**Background**

We scout crops for greenhouse growers and build our own field equipment. Staff now walk each row with a camera and a climate meter. We need a battery-driven inspection robot that runs on the heating pipes between the crop rows, photographs the plants, and logs temperature, humidity and CO2 against distance. Our vans take it from site to site, and our own technicians repair it.

**Goals**

- Drive along the pipes at 0.4 m/s or more, and on and off them from the concrete path.
- Let one person shift it to the next row with a steady push under 150 N.
- Start with the camera at most 2.0 m above the pipes and raise it by at least 650 mm.
- Look all the way round, and 40° up and down.
- Carry 10 kg of further instruments up with the camera.
- Work 8 hours at a mean 200 W from a 25.6 V battery, which suits our chargers.

**Constraints**

- Pipes: 45 to 51 mm in diameter, 550 mm between centres, up to 80 °C, often wet, sloping up to 2%. Their ends, and the loop that joins them, lie on the concrete.
- Free width between crops 800 mm; length at most 2.2 m; it passes a 2.2 m door when lowered.
- Mass at most 200 kg without the extra instruments.
- Stable when raised and loaded on a 10° side slope.
- It stops by itself where a pipe is missing and when it touches someone behind it. A stop button cuts all drives.
- Warm, humid air, drips and leaves; electrics to IP54.
- 40 robots a year, in the middle price range: sound trade parts, no luxury.
- Our shop machines, cuts, forms, welds and assembles. Outside firms cast, mould, print, extrude, coat and make circuit boards.

## Design

## What the pipes and the path ask

My mass estimate is 150 kg, but a tally of the parts comes to about 172 kg. I size for 182 kg with instruments, or 1,785 N. The tally puts 104 kg on the front axle and 77 kg on the rear; both need weighing.

With 5% rolling resistance and a 2% slope, travel takes 0.07 × 1,785 = 125 N. Heights below are from the concrete path.

## Getting up, along and across

| Question | Options | Choice and reason |
|---|---|---|
| Raise the camera 650 mm | Telescopic column; one scissor stage; two stages | Two stages. A two-part column, about 900 long, under this tower starts the lens at 255 + 900 + 1,334 − 50 = 2,439 above the pipes. One stage of these 760 arms would have to stand 111 + 650 = 761 high, more than its arms' length. |
| Run on pipe and path | Separate floor wheels; flanges that double as floor wheels | Flanges. They stand 50 beyond the tyres, so the robot stays level and meets a 51 pipe with a step of 1. |
| Change rows | Turn on the path; powered side drive; swing-down wheels | Swing-down wheels. Turning sweeps over 2 m and scrubs four fixed wheels. A side drive adds a motor and guidance where one person is allowed to push. |
| Drive | A motor in each wheel; one motor and a through axle | One motor. Rails need no steering, so a second driver and brake earn nothing. |

The chassis is 710 wide and 1,500 long. The battery lies low behind the lift, against the weight of the tower in front.

## Wheels that serve two floors

The 80 mm tyres run on the pipes. The 180 mm flanges stand outside them with 4.5 of side play on 51 mm pipe.

The heaviest wheel load is the whole front axle load on one flange on the path: 1,020 N × 117 mm = 119 N m. On a 25 mm shaft that is 78 MPa. Keyway and set screws may raise it 2.5 times, to 195; C45 bears about 0.5 × 580 = 290 in rotating bending.

The step of 1 asks 0.228 × 1,020 = 232 N. The rear tyres or flanges grip with only 0.3 × 755 = 227 N in the wet, so the robot takes the step with its run. At 0.3 m/s it holds 8 J, and lifting the front axle by 1 mm takes 1 J.

## A lift that pushes hardest at the bottom

Closed, the platform rises 4.2 mm for each millimetre of the actuator. Tower, instruments and half the arms weigh about 58 kg, so the screw needs 569 × 4.2 = 2.4 kN. The 350 stroke lifts the platform by 729.

At the full 4.5 kN, the 40 × 40 × 2 front tie sees 2,250 N × 84 mm = 189 N m, or 52 MPa. A rubber buffer under the closed platform takes jolts off the screw.

Welded frames stray in width. Each pivot pin therefore carries 4 mm of shims, placed between the frames or under its head or clip.

## What each axis needs and gets

| Axis | Needs | Has |
|---|---|---|
| Travel, pipes | 125 N × 0.04 m = 5 N m | 14 N m rated: 0.64 × 25 × 0.9 |
| Travel, path | 125 N × 0.09 m = 11.2 N m | 14 N m rated, 28 peak |
| Lift | 2.4 kN | 4.5 kN, self-locking |
| Cross wheels | 1,785 × 48/87 = 1.0 kN as they touch down | 1.5 kN, self-locking |
| Pan | mostly seal drag, to be measured | 0.3 N m |
| Tilt | 0.05 kg × 9.81 × 0.045 m = 0.02 N m | 1 N m |

The travel motor has a spring-applied brake. A hand lever opens it, so a dead robot can be pushed out of the row.

## Making forty a year

No piece sells enough to repay a mould or a die, so nearly everything is cut, folded, turned or printed.

| Pieces | Material | Process and what it asks |
|---|---|---|
| Chassis, platform, scissor arms | S235 tube | Sawn, drilled, welded; straight cuts |
| Side covers, chassis brackets, tracks | S235 sheet | Laser, brake; inside radius equal to the thickness |
| Tower panels and crown | Aluminium 5052 | Laser, brake or roll; light, because they are lifted |
| Axles, pins | C45 | Turned; axle keyways milled |
| Wheels | PA6 | Turned, keyway broached |
| Pivot bushes, track rollers | Acetal | Turned; run dry in wet air |
| Pan housing, neck, gear | Aluminium 6061 | Turned; gear hobbed |
| Hood, ball shells, servo yoke, camera cradle | PA12 | Printed from powder; free shapes without tools |
| Camera dome | Smoked acrylic | Formed hot over one polished tool |

Motor, actuators, flange bearings, chain, battery, control box, drivers and sensors are trade parts that our technicians can reorder; the box comes drilled to our drawing.

## A closed eye above the leaves

The ball pans as one closed shell, and the camera tilts inside it behind the dome. Nothing that tilts meets drips or leaves, though the hollow spindle lets in the tower's humid air. If the dome fogs in trials, the spindle must be sealed round its leads.

The pan spindle has a 15 mm bore, so leads pass with their plugs on. A swinging dog lets the head turn 185° each way and then stops it, so the leads can't wind up.

The camera's tilt axis stands 389 above the tower's cap. A neck 100 shorter would look into the tower's rear corners, which need 457 × tan 40° = 383. A crown as long as the tower would block the view straight back below atan(210/386) = 29° down, so it ends 224 behind the pan axis, and its edge lies at least 41° down. How much the neck sways on the crown's 2 mm sheet while driving is to be tested.

## Leads that follow the lift

One conduit leaves the deck in a free bow. It follows a lower arm, rounds the rear knee, follows an upper arm and enters the tower from below. Cables from the front run along the left rail to a gland plate under the control box. The box sits between the handle's legs and opens from behind with the lift at any height.

## Stopping before the pipe ends

At each end a laser sensor over each pipe meets it 150 ahead of the axle. Sensors on the left alone would miss a gap in the right pipe. The right sensor's output feeds the left one, so a gap under either takes away the signal that lets the robot travel. Only the rear axle brakes: 0.3 × 77/181 × 9.81 = 1.25 m/s², so 0.5 m/s takes about 100 mm plus 25 mm of delay. Weight shift makes that an estimated 140 forward and 115 backward on level pipes. A 2% descent leaves 0.89 m/s², so from 0.5 m/s the forward stop would take 140 + 25 = 165, over the 150. The travel driver is therefore set to 0.42 m/s, which takes 99 + 21 = 120. The rear foam bumper gives 160.

Two stop buttons and the bumper drop two contactors in series, which cut all five drives.

## Order of assembly and service

1. Weld and coat the chassis. Fit the motor, lift in the axles, slide the bearings on from the ends, and then fit chain and wheels.
2. Hang the battery tray and cross wheels; fit covers, battery, handle and control box.
3. Pin the scissor frames together with actuator and platform.
4. Bolt on the tower frame, then crown, shells and side panels, and last the nose.

Instruments go on the tower's sides, on four M5 threads in the posts of each side, 313 × 140 apart. The panels' own screws pull on sponge and would carry them badly. Here a 12 mm hole in the panel, with the gasket round it, lets a 6 mm sleeve through, so that the holder stands on shell and post. Eight sleeves and M5 × 20 screws, for a 4 mm holder, must come with the robot but aren't in the model yet; until then the shell's screws close the threads. Holder and instrument may be 355 − 221 − 6 = 128 deep and stay inside the chassis's width. They come off before the panel.

The side panels come off for service. A bar through both lower tracks blocks the raised lift while its actuator is changed.

## Check against the brief

| Target | Verdict |
|---|---|
| 0.4 m/s | Met: 0.42 m/s, set in the travel driver; the motor could give 2 turns/s × 251 mm = 0.50 m/s |
| On and off the pipes | To be tested; 45 mm pipe ends must be packed up |
| Push under 150 N | 0.05 × 1,785 = 89 N; to be tested |
| Camera at most 2.0 m, rise 650 mm | Met: 1.88 m, 729 mm |
| Full circle, ±40° | Met once the lift is 250 up: ±185°, ±45°, and the tower's rear corners lie atan(389/457) = 40.4° down. With the lift down it is missed straight back, where the handle stands in the view from atan(990/1,437) = 35° down: the handle must fold, or the buyer say whether that view counts |
| 10 kg of instruments | Met: 2.4 of 4.5 kN of lift force, and four M5 threads on each side of the tower; their sleeves and screws are still to be added |
| 8 h at 200 W, 25.6 V | Met on capacity: 25.6 × 80/200 = 10.2 h |
| Loop on the concrete | Not shown: on flat concrete with unworn flanges the lowest part between the wheels is drawn at 54, over a 51 pipe; the frame's weld tolerances have to be set against those 3 mm |
| 800 wide, 2.2 m long, 2.2 m door | Met: 710, 1,913 and 2,084 |
| Travels in vans | The buyer must give their door height and ramp load; without antennas it is 1,994 high |
| Photographs, climate against distance | Camera, climate probe and odometer are fitted; the logging software is still to be written |
| 200 kg | About 172 kg by tally; to be weighed |
| 10° side slope, raised | Centre of mass estimated 630 above the pipes: tips at atan(275/630) = 24°, or with all instruments on one side, 10 × 291/182 = 16 off centre, at atan(259/630) = 22°; to be tested |
| Stops at a missing pipe | Either pipe: 99 + 21 = 120 of the 150 mm on a 2% descent; to be tested |
| Stops on contact behind | To be tested |
| Stop button cuts all drives | Met: all five are fed through the two contactors |
| IP54, 80 °C pipes | Tyres rated for 90 °C; sealing to be tested. Lift actuator, tag reader, range and light sensors, climate and temperature probes, bulkhead connectors and the 22 mm panel parts are listed without an IP rating, which their orders must name |
| Middle price | Not costed; the parts list has to be priced before release |

These are the weak spots; where a change or test is named, they stay open until it is done:

- A gap in the right pipe cuts the left sensor's feed, and the left sensor's outputs may take a moment to fall. The 30 mm left over allow 30/0.42 = 71 ms for that: to be tested.
- At 0.5 m/s the forward stop leaves only 10 mm before the axle on level pipes and overruns on a 2% descent, hence the limit of 0.42 m/s, which leaves 30 mm there; the end loop is cleared by 3 mm as drawn, against which the weld tolerances must be set.
- The front has distance sensors but no contact bumper. It needs one in the stop circuit, below the lamp and range sensors, with over 120 + 15 = 135 mm of give, 15 of them until its contacts open; 2,200 − 1,913 = 287 mm of length is free. Its carrier has to be worked out round the tag reader, the probe and the row end sensor, which hang there.
- The scissor is open. It moves at 42 mm/s at most, after a lamp and buzzer warn for 2 s. It can still crush a hand, so a bellows must close it. Its folded height has to be worked out, and room made for it at the front, where the raised arms reach the chassis's edge, and over the battery lid.
- The nylon flanges will wear on concrete. They must be changed before the loop's 3 mm is worn away.
- On the path the flanges turn the travel driver's limit into 0.42 × 180/80 = 0.94 m/s. Only the controller keeps to 0.3 there; the driver needs a second, lower limit of its own for the path.
- Changing rows needs a person, as the brief allows.

Open points, not yet in the model that follows:

- Its release waits for the front bumper, the scissor's bellows, the travel driver's limit for the path, the instruments' sleeves and screws, and a priced parts list.
- The buyer must say whether growers will pack up 45 mm pipe ends, and whether the view straight back counts with the lift down (if so, the handle must fold), and give the vans' door height and ramp load.

design.py (build123d, millimetres) builds the pieces and their assembly, and ends with product, the parts list, where each made piece names the folder of its shop programs. Its other words: bodies: what moves as one, the first standing still; joins: how the copies of a body hold; joints: a tree, each at 0 in the pose drawn; flexible: thin and springy; stops: copies that meet at the end of a range; loops: pins that close a linkage; couples: gears, screws, belts and cables; followers: pushed along until they touch; rolls: how it runs on the floor; cables: drawn only; order: each copy with the way it comes from, and how far; show: about six seconds of the product at work; along: threaded on before the wire is fixed; pushed: stays until it is moved on; bends: pressed aside as the other moves; yearly: how many are made in a year; spec: the ratings, loads, sizes and flows of such a product; drives: what moves each axis; tools: tool points with their payload. Part 1 of 5:

FILE: design.py
"""Greenhouse rail inspection robot: a pipe rail trolley, a two-stage scissor lift, an instrument tower and a pan and tilt camera."""
from functools import cache
from math import asin, atan2, cos, degrees, hypot, radians, sin, tan

from build123d import *


# x lies across the rails, y runs back from the chassis front, z rises from the wheel flanges.
UP, DOWN, RIGHT, LEFT, REAR, FRONT = (0, 0, 1), (0, 0, -1), (1, 0, 0), (-1, 0, 0), (0, 1, 0), (0, -1, 0)
SIDES = (1, -1)
ON = (Align.CENTER, Align.CENTER, Align.MIN)
UNDER = (Align.CENTER, Align.CENTER, Align.MAX)

# Fastener holes by thread size
PITCH = {2: 0.4, 2.5: 0.45, 3: 0.5, 4: 0.7, 5: 0.8, 6: 1, 8: 1.25, 10: 1.5}
CLEAR = {2.5: 2.9, 3: 3.4, 4: 4.5, 5: 5.5, 6: 6.6, 8: 9, 10: 11}
RIVET_NUT = {5: (7, 12), 6: (9, 14), 8: (11, 17)}  # hole, length
CLINCH = {4: (5.4, 7.9, 2), 5: (6.4, 8.7, 2), 6: (8.7, 11, 4)}  # hole, body, height
STANDOFF = {3: 4.2, 5: 7.1}
INSERT_D, INSERT_L, STUD_D = 4, 5, 4
BUTTON_HOLE, SENSOR_D, PLUG_D, GROMMET_HOLE = 22.3, 12, 20, 14

# The cut edges of sheet metal are broken before coating
edge_break = 0.3

# Shim rings DIN 988 take up what the welded frames stray: 2 over the scissor's width, 3 along the chassis
pin_shim_d, pin_shim_t, axle_shim_d, axle_shim_t, shim_play = 22, 2, 35, 3, 0.2

# Wheels for 45 to 51 mm heating pipes at 550 mm centres. The flanges stand 50 beyond the tyres, which thus roll level
# from the concrete path onto a pipe of 51 that lies on it; the ends of thinner pipes are packed up to that height.
gauge, pipe_d, side_play = 550, 51, 4.5
tread_d, tread_w = 80, 70
tyre_t, tyre_stretch, lip_h, lip_w, wheel_float = 10, 1, 1.5, 4, 0.5
flange_d, flange_w, flange_taper = 180, 18, 5
flange_x = (gauge + pipe_d) / 2 + side_play
hub_d, recess_d, recess_x = 50, 44, 290
axle_d, axle_z, axle_l = 25, flange_d / 2, 2 * (recess_x + wheel_float)
axle_thread, axle_thread_l = 10, 22
key_w, key_h, keyway_depth, hub_keyway = 8, 7, 4, 3.3  # DIN 6885 for a 25 mm shaft
wheel_key_l, wheel_key_x, sprocket_key_l = 56, 252, 22

# Chassis covers
chassis_w, chassis_l, corner = 710, 1500, 35
chassis_mid = chassis_l / 2
cover_z, deck_z, cover_t, seam = 80, 255, 1.5, 0.5
cover_lip = 15
deck_w = 434
cover_bolt_x, cover_bolt_z, cover_tab_x = 173, 97, 160
cover_screw_x, deck_screw_x = 290, 60
hatch_size, hatch_y, lid_t, lid_lap = (320, 410), 1090, 4, (42, 13)
lid_holes = [(s * 190, k * 195) for s in SIDES for k in (-1, 0, 1)]
foam_t, foam_gap = 3, 2  # sponge gaskets, as sold and as squeezed
deck_plugs, deck_grommet = [(-82.5, 225), (-52, 330)], (-165, 1385)  # lift conduit, lift actuator; brake cable

# Chassis frame
wheelbase = 1260
axle_y = (chassis_mid - wheelbase / 2, chassis_mid + wheelbase / 2)
tube, tube_wall, tube_r = 40, 2, 4
frame_top = deck_z - cover_t
rail_top, rail_under = frame_top - tube, frame_top - 2 * tube
rail_x, end_t = 200, 3
rail_l, end_w = chassis_l - 2 * (cover_t + end_t), 2 * rail_x + tube
cross_l, cross_y = 680, [chassis_mid + k for k in (-670, -110, 110, 670)]
prop_l, prop_y = 80, (270, 485, 1015, 1170)
hanger_t, hanger_w, hanger_neck, hanger_drop, hanger_slot = 6, 130, 90, 20, 30
hanger_x = rail_x - tube / 2
bearing_bolts, bearing_ear, bearing_w = 99, 16, 36.5  # oval flange unit for a 25 mm shaft
tether_t, tether_w, tether_rise, tether_run, tether_slot = 0.5, 28, 12, (16, 42, 74), 4  # the odometer's torque arm: start, step and end
odometer_holes, tether_screw_z = [(s * 9, 22) for s in SIDES], 62
front_window = (280, 130)  # behind the nose
# A pipe sensor looks out under each end of the cover, and meets the pipe 150 ahead of the axle
pipe_lean, pipe_bend_z, pipe_reach, pipe_stand, pipe_stud_z, ear_size = 50, 107, 22, 10, (120, 136), (70, 40)

# Rear bumper. On wet pipes (friction 0.3, 50 ms of delay) the braked rear axle stops the robot from 0.5 m/s in 115 backward; the foam gives 160.
bumper_h, bumper_depth, bumper_rail_t, bumper_z, bumper_gap = 100, 270, 10, 158, 3
bumper_holes = [(s * 90, k * 25) for s in SIDES for k in SIDES]

# Cross wheels: two shafts swing them down until the flanges hang 15 over the concrete path
swing_d, swing_z, swing_r, swing_boss_r, swing_eye_r, swing_play = 25, 110, 85, 18, 14, 0.3
cross_wheel_d, cross_wheel_w, cross_wheel_y, fork_t = 80, 30, 450, 5  # from the chassis' middle
lever_r, lever_lean, push_y, link_y, link_end, cross_stroke = 44, 45, 375, 450, 15, 125
swing_bush_d, swing_bush_l, swing_flange_d, swing_flange_t = 28, 11, 35, 1.5
swing_seat_r, swing_bolt_r, swing_bolts = 22, 12, [(s * 22, 43) for s in SIDES]  # from the shaft, outward and up
lug_rise, lug_land, stowed_place, stowed_gap = 28, 8, (55, 9), 2  # the sensor loses its wheel cheek within 8 degrees of swing

# Travel drive: ISO 606 06B chain, motor face 60 square with four M5 on a 70 circle
chain_pitch, roller_d, sprocket_teeth, chain_span, chain_rise = 9.525, 6.35, 18, 13, 30
sprocket_r = chain_pitch / 2 / sin(radians(180 / sprocket_teeth))
sprocket_x, sprocket_l, tooth_w = 118, 25, 5.3
motor_y = axle_y[1] - chain_span * chain_pitch * cos(radians(chain_rise))
motor_z = axle_z + chain_span * chain_pitch * sin(radians(chain_rise))
motor_x, motor_face, motor_pcd, motor_spigot, motor_shaft_d = 110, 60, 70, 50, 14
motor_ports = [(-156, -18), (-206, 0), (-241, 18)]  # power, brake, encoder
release_x, release_stop_x, release_reach = -200, -230, 65  # the brake's hand release
mount_t, mount_slot, mount_screw_y = 5, 12, (1255, 1305, 1355)
guard_t, guard_depth, guard_y, guard_z = 1.5, 40, (1224, 1434), (54, 209)  # passes over an end loop of 51 on the concrete
sight_d, sight_hole = 22, (1290, 110)  # for feeling the chain's slack
axle_gap, axle_slot = 3, axle_d + mount_slot + 3
tongue_t, tongue_w, tongue_foot, tongue_y, tongue_holes = 4, 46, 30, 1375, [(s * 9, 20) for s in SIDES]
flap_size, flap_z, flap_holes = (70, 18), 65, [(s * 28, 0) for s in SIDES]
guard_posts = [(1245, 95), (1310, 68), (1422, 68)]

# Battery: it drops between the tray's walls, which flare at the top
tray_t, tray_z, tray_play, tray_flare, tray_drain = 2, 82, 1, 15, (95, 210)
tray_top = tray_z + tray_t
battery_y, battery_tray_l, battery_screws = 1052, 324, 115
battery_size, strap_w, strap_foot = (300, 270, 160), 40, 25
strap_screw = battery_size[1] / 2 + 16
battery_port_x, battery_port_z, battery_grip_x = (45, 95), 215, 95  # load and charge sockets

# Rear handle, and the control box between its legs
handle_d, handle_h, handle_r, foot_size, saddle_t, brake_lever_x = 25, 675, 75, (44, 88, 6), 6, -55
rear_tie_y = chassis_l - cover_t - end_t - tube / 2
handle_y, handle_z = (cross_y[3] + rear_tie_y) / 2, deck_z + foot_size[2]
box_size, box_wall, box_cover_h, box_y, box_z, box_bolt_z = (300, 400, 150), 2, 15, 1330, 465, (320, 520)
handle_x = box_size[0] / 2 + saddle_t + handle_d / 2
# In the box, as seen from behind: across, up from its middle, and out from its back
box_corners, plate_holes = ([(s * u, k * v) for s in SIDES for k in SIDES] for u, v in ((142, 192), (110, 178)))
plate_size, plate_t, plate_stand = (266, 370), 3, 10
top_controls, top_control_w = (0, -55, 55, -110), 115  # stop, reset, cross wheels, signal lamp
side_controls, side_control_w = (110, 157), 70  # fuse, and isolator or charge socket
entry_size, entry_window, entry_u, entry_w, entry_turn = (190, 46, 14), (174, 22), 44, 45, -170
entry_holes = [(s * 84, k * 17) for s in SIDES for k in SIDES]
entry_ways = {"nose": (119, 16), "tower": (101, 10), "lift": (89, 6), "cross wheels": (79, 6), "odometer": (69, 5), "stowed": (61, 3),
              "front pipe": (54, 3), "rear pipe": (47, 3), "encoder": (39, 4), "brake": (30, 4), "motor": (19, 7), "load plus": (7, 5.5),
              "load minus": (-4, 5.5), "charge plus": (-15, 5.5), "charge minus": (-26, 5.5), "bumper": (-36, 4)}
din_l, din_rows, din_screws = 260, (-8, -120), 100  # EN 60715 rail 35 x 7.5
PORT_H, PORT_PITCH, UNIT_INSET, UNIT_FLANGE = 8, 18, 9, 10
# length, width, height, sockets
travel_driver, lift_driver, computer, router = (150, 95, 35, 7), (110, 70, 30, 6), (190, 130, 55, 4), (110, 80, 28, 4)
drivers = [(travel_driver, (-57, 108)), (lift_driver, (77, 108))]
# width, length, height, terminals across and along
contactor, relay, converter = (45, 85, 60, 1, 3), (45, 100, 70, 2, 4), (54, 90, 55, 1, 2)
fuse_block, breaker, terminals, cross_driver = (58, 70, 50, 3, 2), (45, 80, 55, 2, 3), (56, 50, 45, 3, 2), (36, 80, 55, 2, 3)
din_units = [(contactor, -101, 0), (contactor, -55, 0), (relay, -9, 0), (converter, 42, 0), (converter, 97, 0),
             (fuse_block, -100, 1), (fuse_block, -41, 1), (breaker, 12, 1), (terminals, 64, 1), (cross_driver, 111, 1)]

# Nose
nose_w, nose_h, nose_z, nose_plate_t = 346, 194, 225, 3
pillar_l = 100
nose_y = -pillar_l - nose_plate_t
nose_corners = [(s * 160, k * 84) for s in SIDES for k in SIDES]
nose_lamp_z, ranger_x = 15, 137
nose_grommets = [(-132, -76), (-64, -82), (118, -72)]
nose_wires = [[(0, 1.8, 3), (0, -1.8, 3)], [(0, 0, 4)], [(-1.5, 1.5, 2.5), (1.5, 1.5, 2.5), (0, -2, 3)]]  # in each grommet
nose_gasket_w = 6
nose_plug_y, nose_plug_z = -55, 205
probe_x, probe_z, probe_d, probe_l, clip_reach = -104, 59, 12, 66, 13
reader_size, reader_z, reader_y = (90, 50, 31), 111, -76
bracket_t, reader_bracket_w, reader_bracket_h, reader_screw_x, reader_screw_z = 3, 42, 42, 11, 141
finder_x, finder_y, finder_z, finder_bracket_w, finder_screw_z = 146, -24, 80, 24, (100, 116)
finder_drop = 24
splice_d, splice_l, splice_start = 7, 12, 5

# Lamps
lamp_d, lamp_face_d = 164, 160
lamp_h, lamp_face_t = 28, 3
lamp_floor, lamp_room_d, lamp_hole, lamp_board_d, pcb_t = 6, 154, 20, 148, 1.6
lamp_fix_r, lamp_board_r = 40, 68

# Sensor board, one in the nose and one in the tower
io_size, io_standoff = (100, 70), 8
io_holes = [(s * 46, k * 31) for s in SIDES for k in SIDES]
io_ports = {name: (16 * (k % 5 - 2), 28 if k < 5 else -28) for k, name in enumerate(
    ("lamp", "motor", "servo", "input 1", "input 2", "supply", "fan", "bus", "input 3", "probe"))} | {"drives": (-8, 19)}

# Scissor lift
arm_w, arm_h, inner_x, outer_x = 25, 50, 116, 152.5
arm_l, arm_end, long_end = 760, 20, 53
pivot_y, stage = cross_y[0], 111
plug_head, plug_stem = 2, 5
boss_d, boss_play, boss_collar_d, boss_collar, bush_d, bush_flange, joint_play = 28, 0.3, 32, 3.5, 20, 2, 0.5
boss_l = arm_w + 2 * boss_collar
pin_d, pin_head, pin_head_h = 16, 22, 4
pin_seat_play, pin_play = 0.08, 0.25  # plating takes 0.02 of each, and a pressed bush closes by 0.08
clip_groove, clip_t, clip_play, pin_tip = 12, 1.3, 0.5, 3  # DIN 6799 clip
# Each pin carries 4 of shims. What isn't needed between the frames goes under its clip, so the frames' widths may differ by 4 either way.
pin_grip = 2 * boss_l + bush_flange + joint_play + 2 * pin_shim_t + clip_play
wheel_d, wheel_w = 66, 24  # track rollers
track_t, track_w, track_l, track_y, track_play = 4, 37, 225, 742.5, 1
service_bar_d, service_bar_y = 12.5, 28
track_h, track_reach = wheel_d + 2 * track_t + track_play, 63.5
pivot_h = wheel_d / 2 + track_t
pivot_z = frame_top + pivot_h
arm_angle = degrees(asin(stage / arm_l))
lug_t, lug_r, tie_s = 8, 22, 70
clevis_s, clevis_d, clevis_gap, clevis_r, clevis_groove, clevis_clip_t = 118.5, 12, 31, 16, 10, 1.2
clevis_grip, eye_d = clevis_gap + 2 * lug_t + clip_play, clevis_d + 0.2  # the eyes of a fork are welded on a jig pin
stroke = 350
rest_y, buffer_d, buffer_h, buffer_squeeze = 857, 30, 20, 2
buffer_stud, buffer_adjust, buffer_nut_h = 40, 10, 4  # set to its squeeze with the actuator on its lower end switch, and locked
tie_band, conduit_offset, rail_tie_y = (4.8, 1.2), (33.5, -15), (420, 585, 750, 885, 1219)
lower_tie_s, upper_tie_s = (330, 520), (300, 520, 700)
member_t, member_h, member_top, member_face, member_cheek = 4, 85, 33, 62, 20
member_screws = [(-37, k * 12) for k in SIDES]
shield_t, shield_w, shield_screw_x = 3, 202, 75
shield_under, lower_shield_top, upper_shield_top, scoop_r, scoop_z = 25, 58, 70, 114, 13

# Platform
skirt_w, skirt_z, skirt_y, skirt_t = 425, 480, 30, 2
skirt_l, beam_x, tower_bolt_y, skirt_screw_y = 900, 158, (120, 300), (590, 890)
beam_under = pivot_z + 2 * stage + pivot_h
platform_z = beam_under + tube + skirt_t
beam_l = skirt_l - 10

# Tower
tower_w, facet, shell_t = 442, 35, 2
tower_front, knee_z, lean, hem_z, hem_rise, shoulder_z = -60, 910, 9, 573, 11, 1537
tower_rear = 420
post, post_r, post_y = 30, 3, (51, 364)
post_x = tower_w / 2 - shell_t - post / 2
base_t, cap_t, base_front = 5, 3, -6
post_z, post_top = platform_z + base_t, shoulder_z - cap_t
panel_x, panel_top = tower_w / 2 + foam_gap + shell_t, post_top - foam_gap
cap_lap, cap_seal_w = 4, 9  # the cap stands out over every panel, and their top edges press into a gasket under its rim
thumb_z = [1522 - 132 * k for k in range(3)]
side_screw_z = [1010 - 180 * k for k in range(3)]
instrument_z = [1210, 1070]  # these shell screws give way to an instrument holder's, which stand on sleeves
shell_screw_z, shell_screw_room, shell_play = [1324, *instrument_z, 740], 12, 1
tower_plug = (-176, 14)
tower_lamp_z, lamp_gap = 1351, 4
carrier_screws = [(s * 117, z) for s in SIDES for z in (1458, tower_lamp_z, 1112)]
carrier_w, carrier_web, carrier_z, tower_board_z = 254, 196, (1095, 1475), 1180
carrier_depth = lamp_h - shell_t
light_sensor = (139, 1300)
rack_size, rack_z, rack_screw_z = (432, 300), 910, 120
rack_units = [(computer, (-50, 0)), (router, (120, 20))]
fan_size, fan_depth, fan_screws, fan_z, filter_t = 92, 25, 82.5, 690, 8
vent_z = 1450
tower_stop, climate_place = (110, 1280), (-70, 1190)
climate_reach, climate_w, climate_leg, climate_screw_x = 75, 60, 60, 18

# Crown, hood and depth camera
crown_w, crown_h, crown_r, crown_front = 422, 176, 150, -36
crown_z = shoulder_z + foam_gap
crown_l, crown_flange, crown_screw_x, crown_screw_in = 270, 28, 150, 17  # the camera looks 40 degrees down behind it
hood_w, hood_h, hood_depth, hood_chin, hood_wall = 178, 77, 50, (26, 28), 3
slot_size, slot_z = (126, 16), 54
pane_size, usb_opening = (136, 26), (30, 18)
hood_screws = [(s * 79, z) for s in SIDES for z in (22, 67)]
depth_camera, depth_screws, spacer_l = (124, 29, 26), 95, 15  # two M4 holes 95 apart, 4 deep: the screws go in by 3
depth_lens_x, depth_lens_d = (11, 47.5), 10  # projector and colour camera; the stereo pair

# Pan axis
pan_y, neck_d, neck_h, pan_flange_d, pan_flange_t = 10, 34, 146, 74, 6
pan_body_d, pan_body_l, pan_bore, pan_fix_r, pan_plate_r, pan_plate_t = 46, 54, 29, 30.5, 19.5, 3
spindle_d, spindle_bore, collar_d, pan_bearing_d, pan_bearing_w = 20, 15, 23, 32, 7  # 6804 bearings
spindle_l, spindle_flat, pan_seat_z, pan_thread_l = 76, 0.5, 4, 8
module, gear_teeth, pinion_teeth, backlash = 1, 72, 18, 0.1
gear_z, gear_w, gear_hub_d, pinion_hub_d, grub_z = -68, 6, 34, 14, -72
pan_centres = module * (gear_teeth + pinion_teeth) / 2
stepper_l, stepper_screws, stepper_spigot, stepper_shaft_d = 46, 26, 22, 5  # NEMA 14
home_r, magnet_d, magnet_h, magnet_point = 29, 4, 2, 1.25
neck_screw_z = 135
pan_gasket_t, pan_gasket_gap = 1, 0.8  # as sold and as squeezed
# Lost-motion stop: a pin in the gear swings a dog, whose post runs across a window in the motor plate
stop_pin_d, stop_pin_l, stop_pin_r, shoulder_d, shoulder_l = 5, 12, 27, 8, 20
dog_x, dog_nose, dog_w, dog_h, dog_tail, dog_window, dog_play = 48, 26, 6, 8, 16, 18, 0.3
dog_swing = 2 * degrees(asin((dog_window - dog_w) / 4 / dog_tail))
pan_range = int(180 - dog_swing + degrees(asin((dog_x * sin(radians(dog_swing)) - (dog_w + stop_pin_d) / 2) / stop_pin_r)))

# Ball camera: the sealed ball pans with the neck, and the camera tilts behind its smoked dome
ball_z, ball_r, ball_under, ball_over = 210, 65, 58, 68
ball_wall, ball_split, bezel_l, dome_t, dome_lap, dome_play, dome_seam, tilt_range = 3, -18, 7, 2, 3, 0.4, 0.1, 45
rim_z, rim_r, rim_bore, rim_t, ball_boss_r = 2, 55, 49, 3, 5  # the gasket's seat
shell_screws = [(s * x, z) for s in SIDES for x, z in ((30, 36), (38, -25))]  # a driver reaches the upper ones between the antennas
stem_d, stem_seat, stem_flat, stem_play = 24, 25, 10.5, 0.3
stem_ring_d, stem_cord, stem_groove_w, stem_ring_z = 20, 2.5, 3.4, 141.5  # O-ring, squeezed by a fifth
servo_w, servo_t, servo_over, servo_under, horn_x, horn_r = 32, 25, 10, 35, 19.5, 7
yoke_floor, yoke_wall, cheek_t, cheek_r = 5, 2.5, 3, 11
servo_screws, yoke_screws = ([(s * u, -28) for s in SIDES] for u in (6, 26))
window_t, lens_board_y, lens_screws, lens_l, lens_seat = 2, -37, 22, 17.5, 7
antenna_x, antenna_y, antenna_h, antenna_thread = 39, 57, 158, 6.35


# ---------------------------------------------------------------- shared features

def facing(point, way):
    """A place on the work; its z points out of the work."""
    return Plane(point, z_dir=way).location


def sunk(places, depth):
    return [at * Pos(0, 0, -depth) for at in places]


def behind(places, grip):
    """The same places on the far face of the work."""
    return [at * Pos(0, 0, -grip) * Rot(180, 0, 0) for at in places]


def ring(radius, count, start=0):
    return [(radius * cos(radians(start + 360 * k / count)), radius * sin(radians(start + 360 * k / count))) for k in range(count)]


def square(size):
    return [(s * size / 2, k * size / 2) for s in SIDES for k in SIDES]


def holes(places, d, depth):
    with Locations(*places):
        Cylinder(d / 2, depth, align=UNDER, mode=Mode.SUBTRACT)


def pierce(points, d):
    with Locations(*points):
        Circle(d / 2, mode=Mode.SUBTRACT)


def strip(points, t):
    """Section of a folded sheet that lies to the left of the points; every bend has an inside radius of t."""
    line = [Vector(*p) for p in points]
    ways = [(b - a).normalized() for a, b in zip(line, line[1:])]
    left = [Vector(-w.Y, w.X) for w in ways]
    other = [p + (a + b) * (t / (1 + a.dot(b))) for p, a, b in zip(line, left[:1] + left, left + left[-1:])]
    section = Face(Wire.make_polygon(line + other[::-1]))
    for near, far, a, b in zip(line[1:], other[1:], ways, ways[1:]):
        for spot, radius in zip((near, far), (2 * t, t) if a.cross(b).Z > 0 else (t, 2 * t)):
            section = section.fillet_2d(radius, [section.vertices().sort_by_distance(spot)[0]])
    return section


def folded_box(w, l, h, t):
    """A floor with four walls; the end walls close the corners."""
    for plane, across, along in ((Plane.XZ, w, l), (Plane.YZ, l, w)):
        extrude(plane * strip([(-across / 2, h), (-across / 2, 0), (across / 2, 0), (across / 2, h)], t), along / 2 - 2 * t, both=True)
    with Locations(*[(0, s * (l - t) / 2, 2 * t) for s in SIDES]):
        Box(w, t, h - 2 * t, align=ON)
    with Locations(*[(s * (w - t) / 2, 0, 2 * t) for s in SIDES]):
        Box(t, l - 2 * t - 2 * seam, h - 2 * t, align=ON)


def box_section(w, h, r=tube_r):
    with BuildSketch() as section:
        RectangleRounded(w, h, r)
        RectangleRounded(w - 2 * tube_wall, h - 2 * tube_wall, r - tube_wall, mode=Mode.SUBTRACT)
    return section.sketch


def turned(profile, mode=Mode.ADD):
    """Revolves (radius, z) corners about z."""
    revolve(Plane.XZ * Face(Wire.make_polygon([Vector(*p) for p in profile])), Axis.Z, mode=mode)


def octagon(w, front, rear):
    return [(s * x, y) for s, order in ((1, 1), (-1, -1)) for x, y in
            [(w / 2 - facet, front), (w / 2, front + facet), (w / 2, rear - facet), (w / 2 - facet, rear)][::order]]


def unit_holes(size, at=(0, 0)):
    return [(at[0] + s * (size[0] / 2 - UNIT_INSET), at[1] + k * (size[1] / 2 - UNIT_INSET)) for s in SIDES for k in SIDES]


def flange_holes(size):
    return [(s * (size[0] / 2 - UNIT_INSET), k * (size[1] + UNIT_FLANGE) / 2) for s in SIDES for k in SIDES]


def unit_ports(size):
    return [((k - (size[3] - 1) / 2) * PORT_PITCH, size[1] / 2 - 14, size[2] + PORT_H) for k in range(size[3])]


def din_ports(size):
    return [((i - (size[3] - 1) / 2) * PORT_PITCH, (k - (size[4] - 1) / 2) * (size[1] - 20) / (size[4] - 1), size[2] + PORT_H)
            for k in range(size[4]) for i in range(size[3])]


# ---------------------------------------------------------------- chassis frame

tray_screw_y = [battery_y + k * battery_screws for k in (-1, 1)]
fork_gap = clevis_gap + 2 * (lug_t - fork_t)
swing_hanger_y = cross_wheel_y + fork_gap / 2 + fork_t + joint_play + axle_shim_t + swing_flange_t


def rail(motor_nuts):
    with BuildPart() as part:
        extrude(Plane.XZ * box_section(tube, tube), rail_l / 2, both=True)
        holes([facing((0, y - chassis_mid, -tube / 2), DOWN) for y in tray_screw_y], RIVET_NUT[6][0], tube_wall)
        if motor_nuts:
            holes([Pos(0, y - chassis_mid, tube / 2) for y in mount_screw_y], RIVET_NUT[8][0], tube_wall)
    return part.part


def make_left_rail():
    return rail(False)


def make_right_rail():
    return rail(True)


def cross_tube(length, deck_nuts, handle_nuts):
    with BuildPart() as part:
        extrude(Plane.YZ * box_section(tube, tube), length / 2, both=True)
        if deck_nuts:
            holes([Pos(s * x, 0, tube / 2) for s in SIDES for x in (cover_screw_x, deck_screw_x)], RIVET_NUT[5][0], tube_wall)
        if handle_nuts:
            holes([Pos(s * handle_x, 0, tube / 2) for s in SIDES], RIVET_NUT[8][0], tube_wall)
    return part.part


def make_cross_tube():
    return cross_tube(cross_l, True, False)


def make_rear_cross_tube():
    return cross_tube(cross_l, True, True)


def make_rear_tie():
    return cross_tube(end_w, False, True)


buffer_z = beam_under + buffer_squeeze - buffer_h
rest_top = buffer_z - buffer_adjust - buffer_nut_h - plug_head


def make_rest_post():
    """The lowered platform sits on its buffer, which takes jolts and extra weight off the actuator."""
    with BuildPart() as part:
        extrude(box_section(arm_h, arm_w), rest_top - frame_top)
    return part.part


def make_deck_prop():
    """Stands on a rail, under the seam of deck and side cover."""
    with BuildPart() as part:
        extrude(Plane.YZ * box_section(tube, tube), prop_l / 2, both=True)
    return part.part


def make_bearing_plate():
    """The axle is lifted into the slot, and its bearings are slid on from the ends."""
    top = rail_top - axle_z - 8
    with BuildPart() as part:
        with BuildSketch(Plane.YZ) as plate:
            Polygon((-hanger_w / 2, -hanger_drop), (hanger_w / 2, -hanger_drop), (hanger_w / 2, hanger_drop), (hanger_neck / 2, top),
                    (-hanger_neck / 2, top), (-hanger_w / 2, hanger_drop), align=None)
            fillet(plate.vertices(), 6)
            with Locations((0, -hanger_drop)):
                SlotCenterToCenter(2 * hanger_drop, hanger_slot, rotation=90, mode=Mode.SUBTRACT)
            pierce([(s * bearing_bolts / 2, 0) for s in SIDES], CLEAR[10])
            pierce([(0, tether_screw_z)], 4)
        extrude(amount=-hanger_t)
    return part.part


def end_plate():
    """With an ear over each pipe, for the bracket of its sensor."""
    Rectangle(end_w, frame_top - cover_z, align=(Align.CENTER, Align.MIN))
    with Locations((0, sum(pipe_stud_z) / 2 - cover_z)):
        Rectangle(end_w + 2 * ear_size[0], ear_size[1])
    pierce([(s * cover_bolt_x, cover_bolt_z - cover_z) for s in SIDES], CLINCH[6][0])
    pierce([(s * gauge / 2, z - cover_z) for s in SIDES for z in pipe_stud_z], STUD_D)


def make_front_plate():
    with BuildPart() as part:
        with BuildSketch(Plane.XZ):
            end_plate()
            with Locations((0, nose_z - cover_z)):
                Rectangle(nose_w, nose_h)
                RectangleRounded(*front_window, 15, mode=Mode.SUBTRACT)
            pierce([(x, nose_z - cover_z + z) for x, z in nose_corners], CLINCH[5][0])
            pierce([(finder_x, z - cover_z) for z in finder_screw_z] + [(-finder_x, finder_screw_z[0] - cover_z)], CLINCH[4][0])
        extrude(amount=-end_t)
    return part.part


def make_rear_plate():
    with BuildPart() as part:
        with BuildSketch(Plane.XZ):
            end_plate()
            pierce([(x, bumper_z + z - cover_z) for x, z in bumper_holes], CLEAR[6])
            pierce([(0, bumper_z - cover_z)], GROMMET_HOLE)
        extrude(amount=end_t)
    return part.part


# ---------------------------------------------------------------- wheels and drive

def axle(keyways):
    with BuildPart() as part:
        Cylinder(axle_d / 2, axle_l, rotation=(0, 90, 0))
        chamfer(part.edges().filter_by(GeomType.CIRCLE), 1)
        holes([facing((s * axle_l / 2, 0, 0), (s, 0, 0)) for s in SIDES], axle_thread, axle_thread_l)
        with BuildSketch(Plane.XY.offset(axle_d / 2 - keyway_depth)):
            for x, length in keyways:
                with Locations((x, 0)):
                    SlotOverall(length, key_w)
        extrude(amount=keyway_depth, mode=Mode.SUBTRACT)
    return part.part


wheel_keyways = [(s * wheel_key_x, wheel_key_l) for s in SIDES]
drive_keyways = wheel_keyways + [(sprocket_x + sprocket_l / 2, sprocket_key_l)]


def make_idle_axle():
    return axle(wheel_keyways)


def make_drive_axle():
    return axle(drive_keyways)


hub_x = hanger_x + bearing_w + axle_shim_t
tread_from, flange_from, wheel_l, hub_l = flange_x - tread_w - hub_x, flange_x - hub_x, flange_x + flange_w - hub_x, recess_x - hub_x
tyre_r = tread_d / 2 - tyre_t
lip_r, lip_from = tyre_r + lip_h, tread_from - lip_w
wheel_outside = [(hub_d / 2 - 1, 0), (hub_d / 2, 1), (hub_d / 2, lip_from), (lip_r - 3, lip_from), (lip_r, lip_from + 3),
                 (lip_r, flange_from), (tread_d / 2, flange_from), (flange_d / 2 - 2, flange_from + flange_taper), (flange_d / 2, flange_from + flange_taper + 2),
                 (flange_d / 2, wheel_l - 2), (flange_d / 2 - 2, wheel_l)]
wheel_inside = [(recess_d / 2 + 1, wheel_l), (recess_d / 2, wheel_l - 1), (recess_d / 2, hub_l), (axle_d / 2, hub_l), (axle_d / 2, 1), (axle_d / 2 + 1, 0)]


def make_wheel():
    """Its tyre is stretched over the lip and runs on the pipe; the flange guides outside it, and carries the robot on the concrete path."""
    with BuildPart() as part:
        turned(wheel_outside + wheel_inside)
        turned([(tyre_r, tread_from), (lip_r, tread_from), (lip_r, flange_from), (tyre_r, flange_from)], Mode.SUBTRACT)
        Box(axle_d / 2 + hub_keyway, key_w, hub_l, align=(Align.MIN, Align.CENTER, Align.MIN), mode=Mode.SUBTRACT)
    return part.part


guard_x = motor_x + mount_t + guard_depth
tongue_x = guard_x + 1 + tongue_t


def make_motor_bracket():
    """Origin on the motor's axis. The slots over the rail tension the chain; a spanner reaches their bolts with the side cover off."""
    front, back, tail = guard_y[0] + 4 - motor_y, mount_screw_y[-1] + 37 - motor_y, guard_y[1] - 4 - motor_y
    top, foot, ay, az = rail_top + mount_t - motor_z, guard_z[0] + 4 - motor_z, axle_y[1] - motor_y, axle_z - motor_z
    with BuildPart() as part:
        section = strip([(rail_x + tube / 2 - motor_x, top), (0, top), (0, foot)], mount_t)
        extrude(Plane.XZ.offset(-back) * section, back - front, dir=FRONT)
        with BuildSketch(Plane.YZ):
            Polygon((back, foot), (tail, foot), (tail, top - 3 * mount_t), (back, top - 3 * mount_t), align=None)
        extrude(amount=mount_t)
        with BuildSketch(Plane.YZ):
            Circle(motor_spigot / 2 + 0.1)
            with Locations(*ring(motor_pcd / 2, 4, 45)):
                Circle(CLEAR[5] / 2)
            with Locations(*[(y - motor_y, z - motor_z) for y, z in guard_posts]):
                Circle(CLEAR[5] / 2)
            with Locations((ay, foot)):
                SlotCenterToCenter(2 * (az - foot), axle_slot, rotation=90)
            with Locations(*[(ay + y, flap_z + z - motor_z) for y, z in flap_holes]):
                Circle(2)
        extrude(amount=mount_t, mode=Mode.SUBTRACT)
        with BuildSketch(Plane.XY.offset(top)):
            with Locations(*[(rail_x - motor_x, y - motor_y) for y in mount_screw_y]):
                SlotCenterToCenter(mount_slot, CLEAR[8], rotation=90)
            with Locations(*[(tongue_x - x - motor_x, tongue_y + y - motor_y) for y, x in tongue_holes]):
                Circle(CLEAR[4] / 2)
        extrude(amount=-mount_t, mode=Mode.SUBTRACT)
    return part.part


guard_mid = (sum(guard_y) / 2, sum(guard_z) / 2)


def make_chain_guard():
    """An open-topped pan that is lifted over the axle; the motor bracket closes its side and top."""
    w, l, h, t = guard_y[1] - guard_y[0], guard_z[1] - guard_z[0], guard_depth - 1, guard_t
    with BuildPart() as part:
        folded_box(w, l, h, t)
        with Locations((0, l / 2, 0)):
            Box(w, 4 * t, h, align=(Align.CENTER, Align.CENTER, Align.MIN), mode=Mode.SUBTRACT)
        with BuildSketch():
            with Locations((guard_mid[0] - axle_y[1], l / 2)):
                SlotCenterToCenter(2 * (guard_z[1] - axle_z), axle_slot, rotation=90)
            with Locations(*[(guard_mid[0] - y, z - guard_mid[1]) for y, z in guard_posts]):
                Circle(STANDOFF[5] / 2)
            with Locations((guard_mid[0] - sight_hole[0], sight_hole[1] - guard_mid[1])):
                Circle(sight_d / 2)
        extrude(amount=t, mode=Mode.SUBTRACT)
    return part.part


def make_guard_tongue():
    """Hangs from the motor bracket and closes the guard's slot over the axle."""
    with BuildPart() as part:
        extrude(Plane.YZ * strip([(0, rail_top - axle_z - axle_d / 2 - axle_gap), (0, 0), (tongue_foot, 0)], tongue_t), tongue_w / 2, both=True)
        holes([Pos(x, y, tongue_t) for x, y in tongue_holes], 4, tongue_t)
    return part.part


def make_guard_flap():
    """Closes the motor bracket's slot under the axle."""
    with BuildPart() as part:
        with BuildSketch():
            RectangleRounded(*flap_size, 3)
            pierce(flap_holes, CLEAR[4])
        extrude(amount=guard_t)
    return part.part


# ---------------------------------------------------------------- cross wheels

swing_l = 2 * (swing_hanger_y + swing_bush_l - swing_flange_t + axle_shim_t)
link_tilt = degrees(asin(lever_r / rail_x))
# The right and the left shaft's arms, as stowed: degrees from +x toward +z
wheel_angles, push_angles, link_angles = (0, 180), (90 + lever_lean, 90 - lever_lean), (90 + link_tilt + lever_lean, 270 + link_tilt - lever_lean)


def swing_eyes(angles, reach):
    return [Vector(s * rail_x + reach * cos(radians(a)), 0, swing_z + reach * sin(radians(a))) for s, a in zip(SIDES, angles)]


wheel_eyes, push_eyes, link_eyes = swing_eyes(wheel_angles, swing_r), swing_eyes(push_angles, lever_r), swing_eyes(link_angles, lever_r)
push_l, link_l = ((right - left).length for right, left in (push_eyes, link_eyes))


def make_swing_shaft():
    with BuildPart() as part:
        with BuildSketch(Plane.XZ):
            Circle(swing_d / 2)
            Circle(swing_d / 2 - tube_wall, mode=Mode.SUBTRACT)
        extrude(amount=swing_l / 2, both=True)
    return part.part


def swing_arm(reach, t):
    """Origin on the shaft; the eye lies on +x."""
    rise = (swing_boss_r - swing_eye_r) / reach
    root, tip = ([(x + r * rise, s * r * cos(asin(rise))) for s in SIDES] for x, r in ((0, swing_boss_r), (reach, swing_eye_r)))
    with BuildPart() as part:
        with BuildSketch():
            with BuildLine():
                ThreePointArc(root[0], (-swing_boss_r, 0), root[1])
                Line(root[1], tip[1])
                ThreePointArc(tip[1], (reach + swing_eye_r, 0), tip[0])
                Line(tip[0], root[0])
            make_face()
            pierce([(0, 0)], swing_d + swing_play)
            pierce([(reach, 0)], eye_d)
        extrude(amount=t / 2, both=True)
    return part.part


def make_wheel_cheek():
    return swing_arm(swing_r, fork_t)


def make_swing_lever():
    return swing_arm(lever_r, lug_t)


def make_swing_hanger():
    """Origin on the shaft. It stands across the rail, so that the actuator's push lies in its plane; the bush is pressed into a bored seat."""
    x, z = swing_bolts[0]
    with BuildPart() as part:
        with BuildSketch():
            Polygon((x, z), (-x, z), (0, swing_bolt_r - swing_seat_r), align=None)
            offset(amount=swing_bolt_r)
            Circle(swing_seat_r + 2)
            pierce([(0, 0)], swing_bush_d)
            pierce(swing_bolts, CLEAR[8])
        extrude(amount=lug_t)
    return part.part


def make_hanger_lug():
    """Origin on the shaft, +x outward. Welded under the rail and up its outer side; its ear takes the stowed sensor."""
    (x, z), (ear_x, ear_z), r = swing_bolts[0], stowed_place, swing_bolt_r
    half, under, foot = tube / 2, rail_under - swing_z, z - r - 3
    with BuildPart() as part:
        with BuildSketch() as plate:
            Polygon((-half, under), (-x - r, z + r / 2), (-x - r, foot), (x + r / 2, foot), (ear_x - r / 2, ear_z - r - 2), (ear_x + r + 2, ear_z - r - 2),
                    (ear_x + r + 2, ear_z + r), (half + lug_land, under + lug_rise), (half, under + lug_rise), (half, under), align=None)
            fillet(plate.vertices().filter_by(lambda v: v.Y < under - 1), 6)
            pierce(swing_bolts, CLEAR[8])
            pierce([stowed_place], SENSOR_D + 0.3)
        extrude(amount=fork_t / 2, both=True)
    return part.part


def make_swing_link():
    """Runs from above one shaft to below the other, so that both swing alike."""
    with BuildPart() as part:
        extrude(Plane.YZ * box_section(post, post, post_r), link_l / 2 + link_end, both=True)
        holes([facing((s * link_l / 2, post / 2, 0), REAR) for s in SIDES], eye_d, post)
    return part.part


# ---------------------------------------------------------------- battery tray, handle and mounting plate

def make_battery_tray():
    """A hat section that hangs under both rails; water runs out through its floor."""
    h, half = rail_under - tray_t - tray_z, battery_size[0] / 2 + tray_play + tray_t
    side = [(half, 0), (half, h - tray_flare), (half + tray_flare, h), (end_w / 2, h)]
    with BuildPart() as part:
        extrude(Plane.XZ * strip([(-x, z) for x, z in side[::-1]] + side, tray_t), battery_tray_l / 2, both=True)
        holes([Pos(s * rail_x, k * battery_screws, h + tray_t) for s in SIDES for k in SIDES], CLEAR[6], tray_t)
        holes([Pos(0, s * strap_screw, tray_t) for s in SIDES], CLINCH[5][0], tray_t)
        with BuildSketch():
            with Locations(*[(s * battery_size[0] / 4, 0) for s in SIDES]):
                RectangleRounded(*tray_drain, 15)
        extrude(amount=tray_t, mode=Mode.SUBTRACT)
    return part.part


def make_battery_strap():
    """Presses the battery down through its pad, and keeps it from sliding lengthwise."""
    half, h = battery_size[1] / 2 + tray_play, battery_size[2] + foam_gap
    with BuildPart() as part:
        section = strip([(-half - strap_foot + tray_t, 0), (-half, 0), (-half, h), (half, h), (half, 0), (half + strap_foot - tray_t, 0)], tray_t)
        extrude(Plane.YZ * section, strap_w / 2, both=True)
        holes([Pos(0, s * strap_screw, tray_t) for s in SIDES], CLEAR[5], tray_t)
    return part.part


handle_holes = ([((s * (handle_x + handle_d / 2), 0, z - handle_z), (s, 0, 0)) for z in box_bolt_z for s in SIDES]
                + [((brake_lever_x, 0, handle_h + handle_d / 2), UP)])


def make_handle():
    with BuildPart() as part:
        with BuildLine():
            FilletPolyline((-handle_x, 0, 0), (-handle_x, 0, handle_h), (handle_x, 0, handle_h), (handle_x, 0, 0), radius=handle_r)
        with BuildSketch():
            with Locations((-handle_x, 0)):
                Circle(handle_d / 2)
                Circle(handle_d / 2 - tube_wall, mode=Mode.SUBTRACT)
        sweep()
        holes([facing(*hole) for hole in handle_holes], CLEAR[6], handle_d)
    return part.part


def make_handle_foot():
    with BuildPart() as part:
        with BuildSketch():
            RectangleRounded(*foot_size[:2], 6)
            pierce([(0, y - handle_y) for y in (cross_y[3], rear_tie_y)], CLEAR[8])
            pierce([(0, 0)], 8)  # vents the tube
        extrude(amount=foot_size[2])
    return part.part


driver_holes = [(u + x, v + y) for size, (u, v) in drivers for x, y in flange_holes(size)]
din_holes = [(s * din_screws, v) for v in din_rows for s in SIDES]


def make_power_tray():
    """The control box's mounting plate; everything on it is screwed or clipped on from the cover's side."""
    with BuildPart() as part:
        with BuildSketch():
            RectangleRounded(*plate_size, 5)
            pierce(plate_holes, CLEAR[5])
            pierce(driver_holes + din_holes, 4)
        extrude(amount=plate_t)
    return part.part


# ---------------------------------------------------------------- chassis covers

def make_side_cover():
    """Origin at the foot of the outer face. One piece serves both sides."""
    h, end, t, half = deck_z - cover_z, chassis_l / 2, cover_t, chassis_w / 2
    bend, reach, top = 2 * t, half - cover_tab_x, half - deck_w / 2 - seam
    plan = [(-reach, -end), (-corner, -end), (0, corner - end), (0, end - corner), (-corner, end), (-reach, end)]
    with BuildPart() as part:
        extrude(Plane.XY.offset(bend) * strip(plan, t), h - 2 * bend, dir=UP)
        for wrap in (plan[:2] + [(-bend, corner - bend - end)], [(-bend, end - corner + bend)] + plan[4:]):
            extrude(strip(wrap, t), h - t - seam, dir=UP)
        extrude(Plane.XZ * strip([(-cover_lip, 0), (0, 0), (0, h), (-cover_lip, h)], t), end - corner - bend * tan(radians(22.5)), both=True)
        with BuildSketch(Plane.XY.offset(h - t)):
            Polygon((-bend, corner - bend - end), (-bend, end - corner + bend), (-corner, end), (-top, end), (-top, -end), (-corner, -end), align=None)
        extrude(amount=t)
        with Locations((nose_w / 2 + 1 - half, 0, nose_z - nose_h / 2 - 2 - cover_z)):  # room for the nose
            Box(nose_w, chassis_l, h, align=(Align.MAX, Align.CENTER, Align.MIN), mode=Mode.SUBTRACT)
        holes([Pos(cover_screw_x - half, y - chassis_mid, h) for y in cross_y], CLEAR[5] + 1, t)
        holes([facing((cover_bolt_x - half, s * end, cover_bolt_z - cover_z), (0, s, 0)) for s in SIDES], CLEAR[6] + 1, t)
    return part.part


handle_bolt_points = [(s * handle_x, y) for y in (cross_y[3], rear_tie_y) for s in SIDES]


def make_deck():
    """It keeps leaves and drips off; what lies under it is sealed in itself."""
    with BuildPart() as part:
        with BuildSketch():
            Rectangle(deck_w, chassis_l)
            with Locations((0, -chassis_l / 2)):
                Rectangle(nose_w + 2, 2 * (cover_t + end_t + CLINCH[5][2] + seam), mode=Mode.SUBTRACT)
            with Locations((0, hatch_y - chassis_mid)):
                RectangleRounded(*hatch_size, 10, mode=Mode.SUBTRACT)
                pierce(lid_holes, CLINCH[5][0])
            with Locations(*[(s * outer_x, pivot_y - chassis_mid) for s in SIDES]):
                RectangleRounded(boss_l + 4, 2 * lug_r + 8, 3, mode=Mode.SUBTRACT)
            with Locations(*[(s * deck_w / 2, track_y - chassis_mid) for s in SIDES]):
                RectangleRounded(2 * (track_w + 6), track_l + 8, 3, mode=Mode.SUBTRACT)
            with Locations((0, rest_y - chassis_mid)):
                RectangleRounded(arm_h + 8, arm_w + 8, 3, mode=Mode.SUBTRACT)
            with Locations((-entry_u, box_y + entry_w - chassis_mid)):
                RectangleRounded(entry_size[0] + 6, entry_size[1] + 6, 3, mode=Mode.SUBTRACT)
            pierce([(s * deck_screw_x, y - chassis_mid) for s in SIDES for y in cross_y], CLEAR[5] + 1)
            pierce([(x, y - chassis_mid) for x, y in handle_bolt_points], CLEAR[8] + 1)
            pierce([(x, y - chassis_mid) for x, y in deck_plugs], PLUG_D + 0.4)
            pierce([(deck_grommet[0], deck_grommet[1] - chassis_mid)], GROMMET_HOLE)
        extrude(amount=cover_t)
    return part.part


def lid_outline():
    RectangleRounded(hatch_size[0] + 2 * lid_lap[0], hatch_size[1] + 2 * lid_lap[1], 10)
    pierce(lid_holes, CLEAR[5])


def make_battery_lid():
    """Laps over the cross tube and the deck props, and bears a foot."""
    with BuildPart() as part:
        with BuildSketch():
            lid_outline()
        extrude(amount=lid_t)
    return part.part


# ---------------------------------------------------------------- nose and lamps

def make_nose_box():
    """Its corners are welded shut before coating; its rim presses into the gasket on the nose plate."""
    with BuildPart() as part:
        folded_box(nose_w, nose_h, pillar_l + cover_t - foam_gap, cover_t)
        holes([Pos(x, y, cover_t) for x, y in nose_corners], CLEAR[5], cover_t)
        holes([Pos(x, y, cover_t) for x, y in io_holes], STANDOFF[3], cover_t)
        holes([facing((-nose_w / 2, nose_plug_z - nose_z, cover_t - nose_plug_y), LEFT)], PLUG_D + 0.4, cover_t)
    return part.part


def make_nose_plate():
    with BuildPart() as part:
        with BuildSketch():
            RectangleRounded(nose_w, nose_h, 3)
            pierce(nose_corners, CLEAR[5])
            pierce([(0, nose_lamp_z)], lamp_hole)
            pierce([(x, nose_lamp_z + y) for x, y in ring(lamp_fix_r, 3, 90)], CLEAR[4])
            pierce([(s * ranger_x, 0) for s in SIDES], SENSOR_D + 0.3)
            pierce(nose_grommets, GROMMET_HOLE)
            pierce([(s * reader_screw_x, reader_screw_z - nose_z) for s in SIDES] + [(probe_x - clip_reach, probe_z)], CLINCH[4][0])
        extrude(amount=nose_plate_t)
    return part.part


def angle_bracket(w, leg, foot):
    """The leg rises along z, the foot lies along y."""
    extrude(Plane.YZ * strip([(0, leg), (0, 0), (foot, 0)], bracket_t), w / 2, both=True)


reader_reach = reader_y - nose_y + bracket_t


def make_reader_bracket():
    with BuildPart() as part:
        angle_bracket(reader_bracket_w, reader_bracket_h, reader_reach + 12)
        holes([Pos(s * reader_screw_x, reader_reach, bracket_t) for s in SIDES], CLEAR[4], bracket_t)
        with BuildSketch(Plane.XZ):
            with Locations(*[(s * reader_screw_x, reader_screw_z - reader_z) for s in SIDES]):
                SlotCenterToCenter(5, CLEAR[4], rotation=90)
        extrude(amount=-bracket_t, mode=Mode.SUBTRACT)
    return part.part


def make_sensor_bracket():
    with BuildPart() as part:
        angle_bracket(finder_bracket_w, finder_screw_z[1] - finder_z + 8, cover_t - finder_y + finder_bracket_w / 2)
        holes([Pos(0, cover_t - finder_y, bracket_t)], SENSOR_D + 0.3, bracket_t)
        holes([facing((0, 0, z - finder_z), FRONT) for z in finder_screw_z], CLEAR[4], bracket_t)
    return part.part


pipe_foot = Rot(-pipe_lean, 0, 0)

def make_pipe_bracket():
    """Origin on the bend; its foot leans the sensor's beam outward."""
    toe = (pipe_foot * Pos(0, pipe_reach + finder_bracket_w / 2, 0)).position
    with BuildPart() as part:
        extrude(Plane.YZ * strip([(0, pipe_stud_z[1] - pipe_bend_z + 8), (0, 0), (toe.Y, toe.Z)], bracket_t), finder_bracket_w / 2, both=True)
        holes([pipe_foot * Pos(0, pipe_reach, bracket_t)], SENSOR_D + 0.3, bracket_t)
        holes([facing((0, 0, z - pipe_bend_z), FRONT) for z in pipe_stud_z], CLEAR[4], bracket_t)
    return part.part


lamp_seat = lamp_h - lamp_face_t
lamp_outside = [(lamp_d / 2 - 0.5, 0), (lamp_d / 2, 0.5), (lamp_d / 2, lamp_h - 0.5), (lamp_d / 2 - 0.5, lamp_h)]
lamp_inside = [(lamp_face_d / 2 + 0.3, lamp_h), (lamp_face_d / 2, lamp_h - 0.3), (lamp_face_d / 2, lamp_seat), (lamp_room_d / 2, lamp_seat),
               (lamp_room_d / 2, lamp_floor), (lamp_hole / 2, lamp_floor), (lamp_hole / 2, 0)]


def make_lamp_housing():
    with BuildPart() as part:
        turned(lamp_outside + lamp_inside)
        holes([Pos(x, y, lamp_floor) for x, y in ring(lamp_fix_r, 3, 90)], 4, lamp_floor)
        holes([Pos(x, y, lamp_floor) for x, y in ring(lamp_board_r, 3, 30)], 3, lamp_floor)
    return part.part


def make_lamp_face():
    with BuildPart() as part:
        Cylinder(lamp_face_d / 2 - 0.2, lamp_face_t, align=ON)
    return part.part


def make_lamp_board():
    with BuildPart() as part:
        with BuildSketch():
            Circle(lamp_board_d / 2)
            pierce(ring(lamp_board_r, 3, 30), 3.2)
        extrude(amount=pcb_t)
    return part.part


def make_sensor_board():
    with BuildPart() as part:
        with BuildSketch():
            Rectangle(*io_size)
            pierce(io_holes, 3.2)
        extrude(amount=pcb_t)
    return part.part


# ---------------------------------------------------------------- scissor lift

def arm(front):
    """Origin on the front pivot; the arm runs along y."""
    extrude(Plane.XZ.offset(front) * box_section(arm_w, arm_h), front + arm_l + arm_end, dir=REAR)
    holes([facing((arm_w / 2, k * arm_l / 2, 0), RIGHT) for k in range(3)], boss_d, arm_w)


def make_arm():
    with BuildPart() as part:
        arm(arm_end)
    return part.part


def make_long_arm():
    with BuildPart() as part:
        arm(long_end)
        holes([facing((arm_w / 2, y, z), RIGHT) for y, z in member_screws], RIVET_NUT[6][0], tube_wall)
    return part.part


def tie(arm_x):
    extrude(Plane.YZ * box_section(tube, tube), arm_x - arm_w / 2, both=True)


def make_inner_tie():
    with BuildPart() as part:
        tie(inner_x)
    return part.part


def make_front_tie():
    with BuildPart() as part:
        tie(inner_x)
        holes([facing((s * shield_screw_x, -tube / 2, 0), FRONT) for s in SIDES], RIVET_NUT[6][0], tube_wall)
    return part.part


def make_outer_tie():
    with BuildPart() as part:
        tie(outer_x)
    return part.part


def sleeve_profile(outside, inside, length, edge=0.5):
    """Outside and inside of a sleeve from z = 0 up, with a lead-in at every edge."""
    ro, ri = outside / 2, inside / 2
    return ([(ro - edge, 0), (ro, edge), (ro, length - edge), (ro - edge, length)],
            [(ri + edge, length), (ri, length - edge), (ri, edge), (ri + edge, 0)])


boss_r = (boss_d - boss_play) / 2
boss_outside = [(boss_collar_d / 2 - 0.5, 0), (boss_collar_d / 2, 0.5), (boss_collar_d / 2, boss_collar), (boss_r, boss_collar), (boss_r, boss_l - 0.5), (boss_r - 0.5, boss_l)]


def boss(bore):
    """Its collar seats on the arm or lug, on the side toward the other frame."""
    with BuildPart() as part:
        turned(boss_outside + sleeve_profile(boss_d, bore, boss_l)[1])
    return part.part


def make_pin_boss():
    return boss(pin_d)


def make_bush_boss():
    return boss(bush_d)


bush_l, bush_r = boss_l + bush_flange, bush_d / 2 + 0.04
bush_outside = [(boss_d / 2, 0), (boss_d / 2, bush_flange), (bush_r, bush_flange), (bush_r, bush_l - 1), (bush_r - 0.5, bush_l)]
bush_inside = [(pin_d / 2, bush_l), (pin_d / 2, 0.5), (pin_d / 2 + 0.5, 0)]


def make_bush():
    with BuildPart() as part:
        turned(bush_outside + bush_inside)
    return part.part


roller_outside = [(boss_d / 2 - 0.5, 0), (boss_d / 2, 0.5), (boss_d / 2, bush_l - wheel_w), (wheel_d / 2 - 1, bush_l - wheel_w),
                  (wheel_d / 2, bush_l - wheel_w + 1), (wheel_d / 2, bush_l - 1), (wheel_d / 2 - 1, bush_l)]


def make_roller():
    with BuildPart() as part:
        turned(roller_outside + sleeve_profile(wheel_d, pin_d, bush_l)[1])
    return part.part


def pin_profile(head, steps, grip, groove, groove_w):
    """A headed pin from z = 0 up, with the groove of its clip; steps: the shank's corners."""
    r, end = steps[-1][0], grip + groove_w + pin_tip
    return [(head / 2 - 0.5, -pin_head_h), (head / 2, 0.5 - pin_head_h), (head / 2, 0), *steps, (r, grip), (groove / 2, grip),
            (groove / 2, grip + groove_w), (r, grip + groove_w), (r, end - 1), (r - 1, end)]


pin_outside = pin_profile(pin_head, [((pin_d - pin_seat_play) / 2, 0), ((pin_d - pin_seat_play) / 2, boss_l - 2), ((pin_d - pin_play) / 2, boss_l - 1)],
                          pin_grip, clip_groove, clip_t + 0.05)
clevis_outside = pin_profile(clevis_d + 6, [((clevis_d - pin_seat_play) / 2, 0)], clevis_grip, clevis_groove, clevis_clip_t + 0.05)


def headed_pin(outside):
    with BuildPart() as part:
        turned([(0, outside[0][1]), *outside, (0, outside[-1][1])])
    return part.part


def make_pivot_pin():
    """Pushed into its boss by hand and kept by head and clip; the thinner end runs in the bush or roller."""
    return headed_pin(pin_outside)


def make_clevis_pin():
    return headed_pin(clevis_outside)


def lug(reach, radius, bore):
    """Origin in the eye; the foot lies at z = -reach."""
    with BuildPart() as part:
        with BuildSketch(Plane.YZ):
            Circle(radius)
            Rectangle(2 * radius, reach, align=(Align.CENTER, Align.MAX))
            Circle(bore / 2, mode=Mode.SUBTRACT)
        extrude(amount=lug_t / 2, both=True)
    return part.part


def make_pivot_lug():
    return lug(pivot_h, lug_r, boss_d)


def make_actuator_lug():
    return lug(clevis_s - tie_s - tube / 2, clevis_r, eye_d)


def make_track():
    """A 12 mm bar through both lower tracks blocks the raised lift while the actuator is changed; in use its holes are plugged."""
    with BuildPart() as part:
        extrude(Plane.XZ * strip([(-track_w, 0), (0, 0), (0, track_h), (-track_w, track_h)], track_t), track_l / 2, both=True)
        holes([facing((0, s * service_bar_y, pivot_h), RIGHT) for s in SIDES], service_bar_d, track_t)
    return part.part


member_half = outer_x + arm_w / 2 + member_t


def make_cross_member():
    """Ties the front ends of the lower outer arms; origin on their pivot."""
    with BuildPart() as part:
        plan = strip([(-member_half, -member_cheek), (-member_half, -member_face), (member_half, -member_face), (member_half, -member_cheek)], member_t)
        extrude(Plane.XY.offset(member_top) * plan, member_h, dir=DOWN)
        holes([facing((s * member_half, y, z), (s, 0, 0)) for s in SIDES for y, z in member_screws], CLEAR[6], member_t)
    return part.part


def shield(top, scooped):
    with BuildPart() as part:
        with BuildSketch(Plane.XZ):
            with Locations((0, (top - shield_under) / 2)):
                RectangleRounded(shield_w, top + shield_under, 3)
            if scooped:
                pierce([(0, scoop_z + scoop_r)], 2 * scoop_r)
            pierce([(s * shield_screw_x, 0) for s in SIDES], CLEAR[6])
        extrude(amount=shield_t)
    return part.part


def make_lower_shield():
    return shield(lower_shield_top, True)


def make_upper_shield():
    return shield(upper_shield_top, False)


# ---------------------------------------------------------------- platform

skirt_mid = skirt_y + skirt_l / 2


def make_skirt():
    """Built floor down; it is fitted floor up."""
    with BuildPart() as part:
        folded_box(skirt_w, skirt_l, platform_z - skirt_z, skirt_t)
        holes([Pos(s * beam_x, y - skirt_mid, skirt_t) for s in SIDES for y in tower_bolt_y], CLEAR[8] + 1, skirt_t)
        holes([Pos(s * beam_x, y - skirt_mid, skirt_t) for s in SIDES for y in skirt_screw_y], CLEAR[5] + 1, skirt_t)
    return part.part


def make_platform_beam():
    with BuildPart() as part:
        extrude(Plane.XZ * box_section(tube, tube), beam_l / 2, both=True)
        holes([Pos(0, y - skirt_mid, tube / 2) for y in tower_bolt_y], RIVET_NUT[8][0], tube_wall)
        holes([Pos(0, y - skirt_mid, tube / 2) for y in skirt_screw_y], RIVET_NUT[5][0], tube_wall)
    return part.part


def make_platform_tie():
    with BuildPart() as part:
        extrude(Plane.YZ * box_section(tube, tube), beam_x - tube / 2, both=True)
    return part.part


# ---------------------------------------------------------------- tower

side_hole_z = thumb_z + side_screw_z + shell_screw_z
rack_hole_z = [rack_z + k * rack_screw_z for k in SIDES]


def make_tower_base():
    with BuildPart() as part:
        with BuildSketch():
            Polygon(*octagon(tower_w - 2 * shell_t, base_front, tower_rear - 2 * shell_t), align=None)
            with Locations((0, sum(post_y) / 2)):
                RectangleRounded(2 * beam_x - 60, post_y[1] - post_y[0] - 40, 20, mode=Mode.SUBTRACT)
            pierce([(s * beam_x, y) for s in SIDES for y in tower_bolt_y], CLEAR[8])
            pierce([tower_plug], PLUG_D + 0.4)
        extrude(amount=base_t)
    return part.part


crown_screw_y = (crown_front + crown_screw_in, crown_front + crown_l - crown_screw_in)


def cap_openings():
    with Locations((0, crown_front + crown_l / 2)):
        RectangleRounded(2 * post_x - 70, crown_l - 2 * crown_flange - 4, 20, mode=Mode.SUBTRACT)
    pierce([(s * crown_screw_x, y) for s in SIDES for y in crown_screw_y], CLEAR[5])
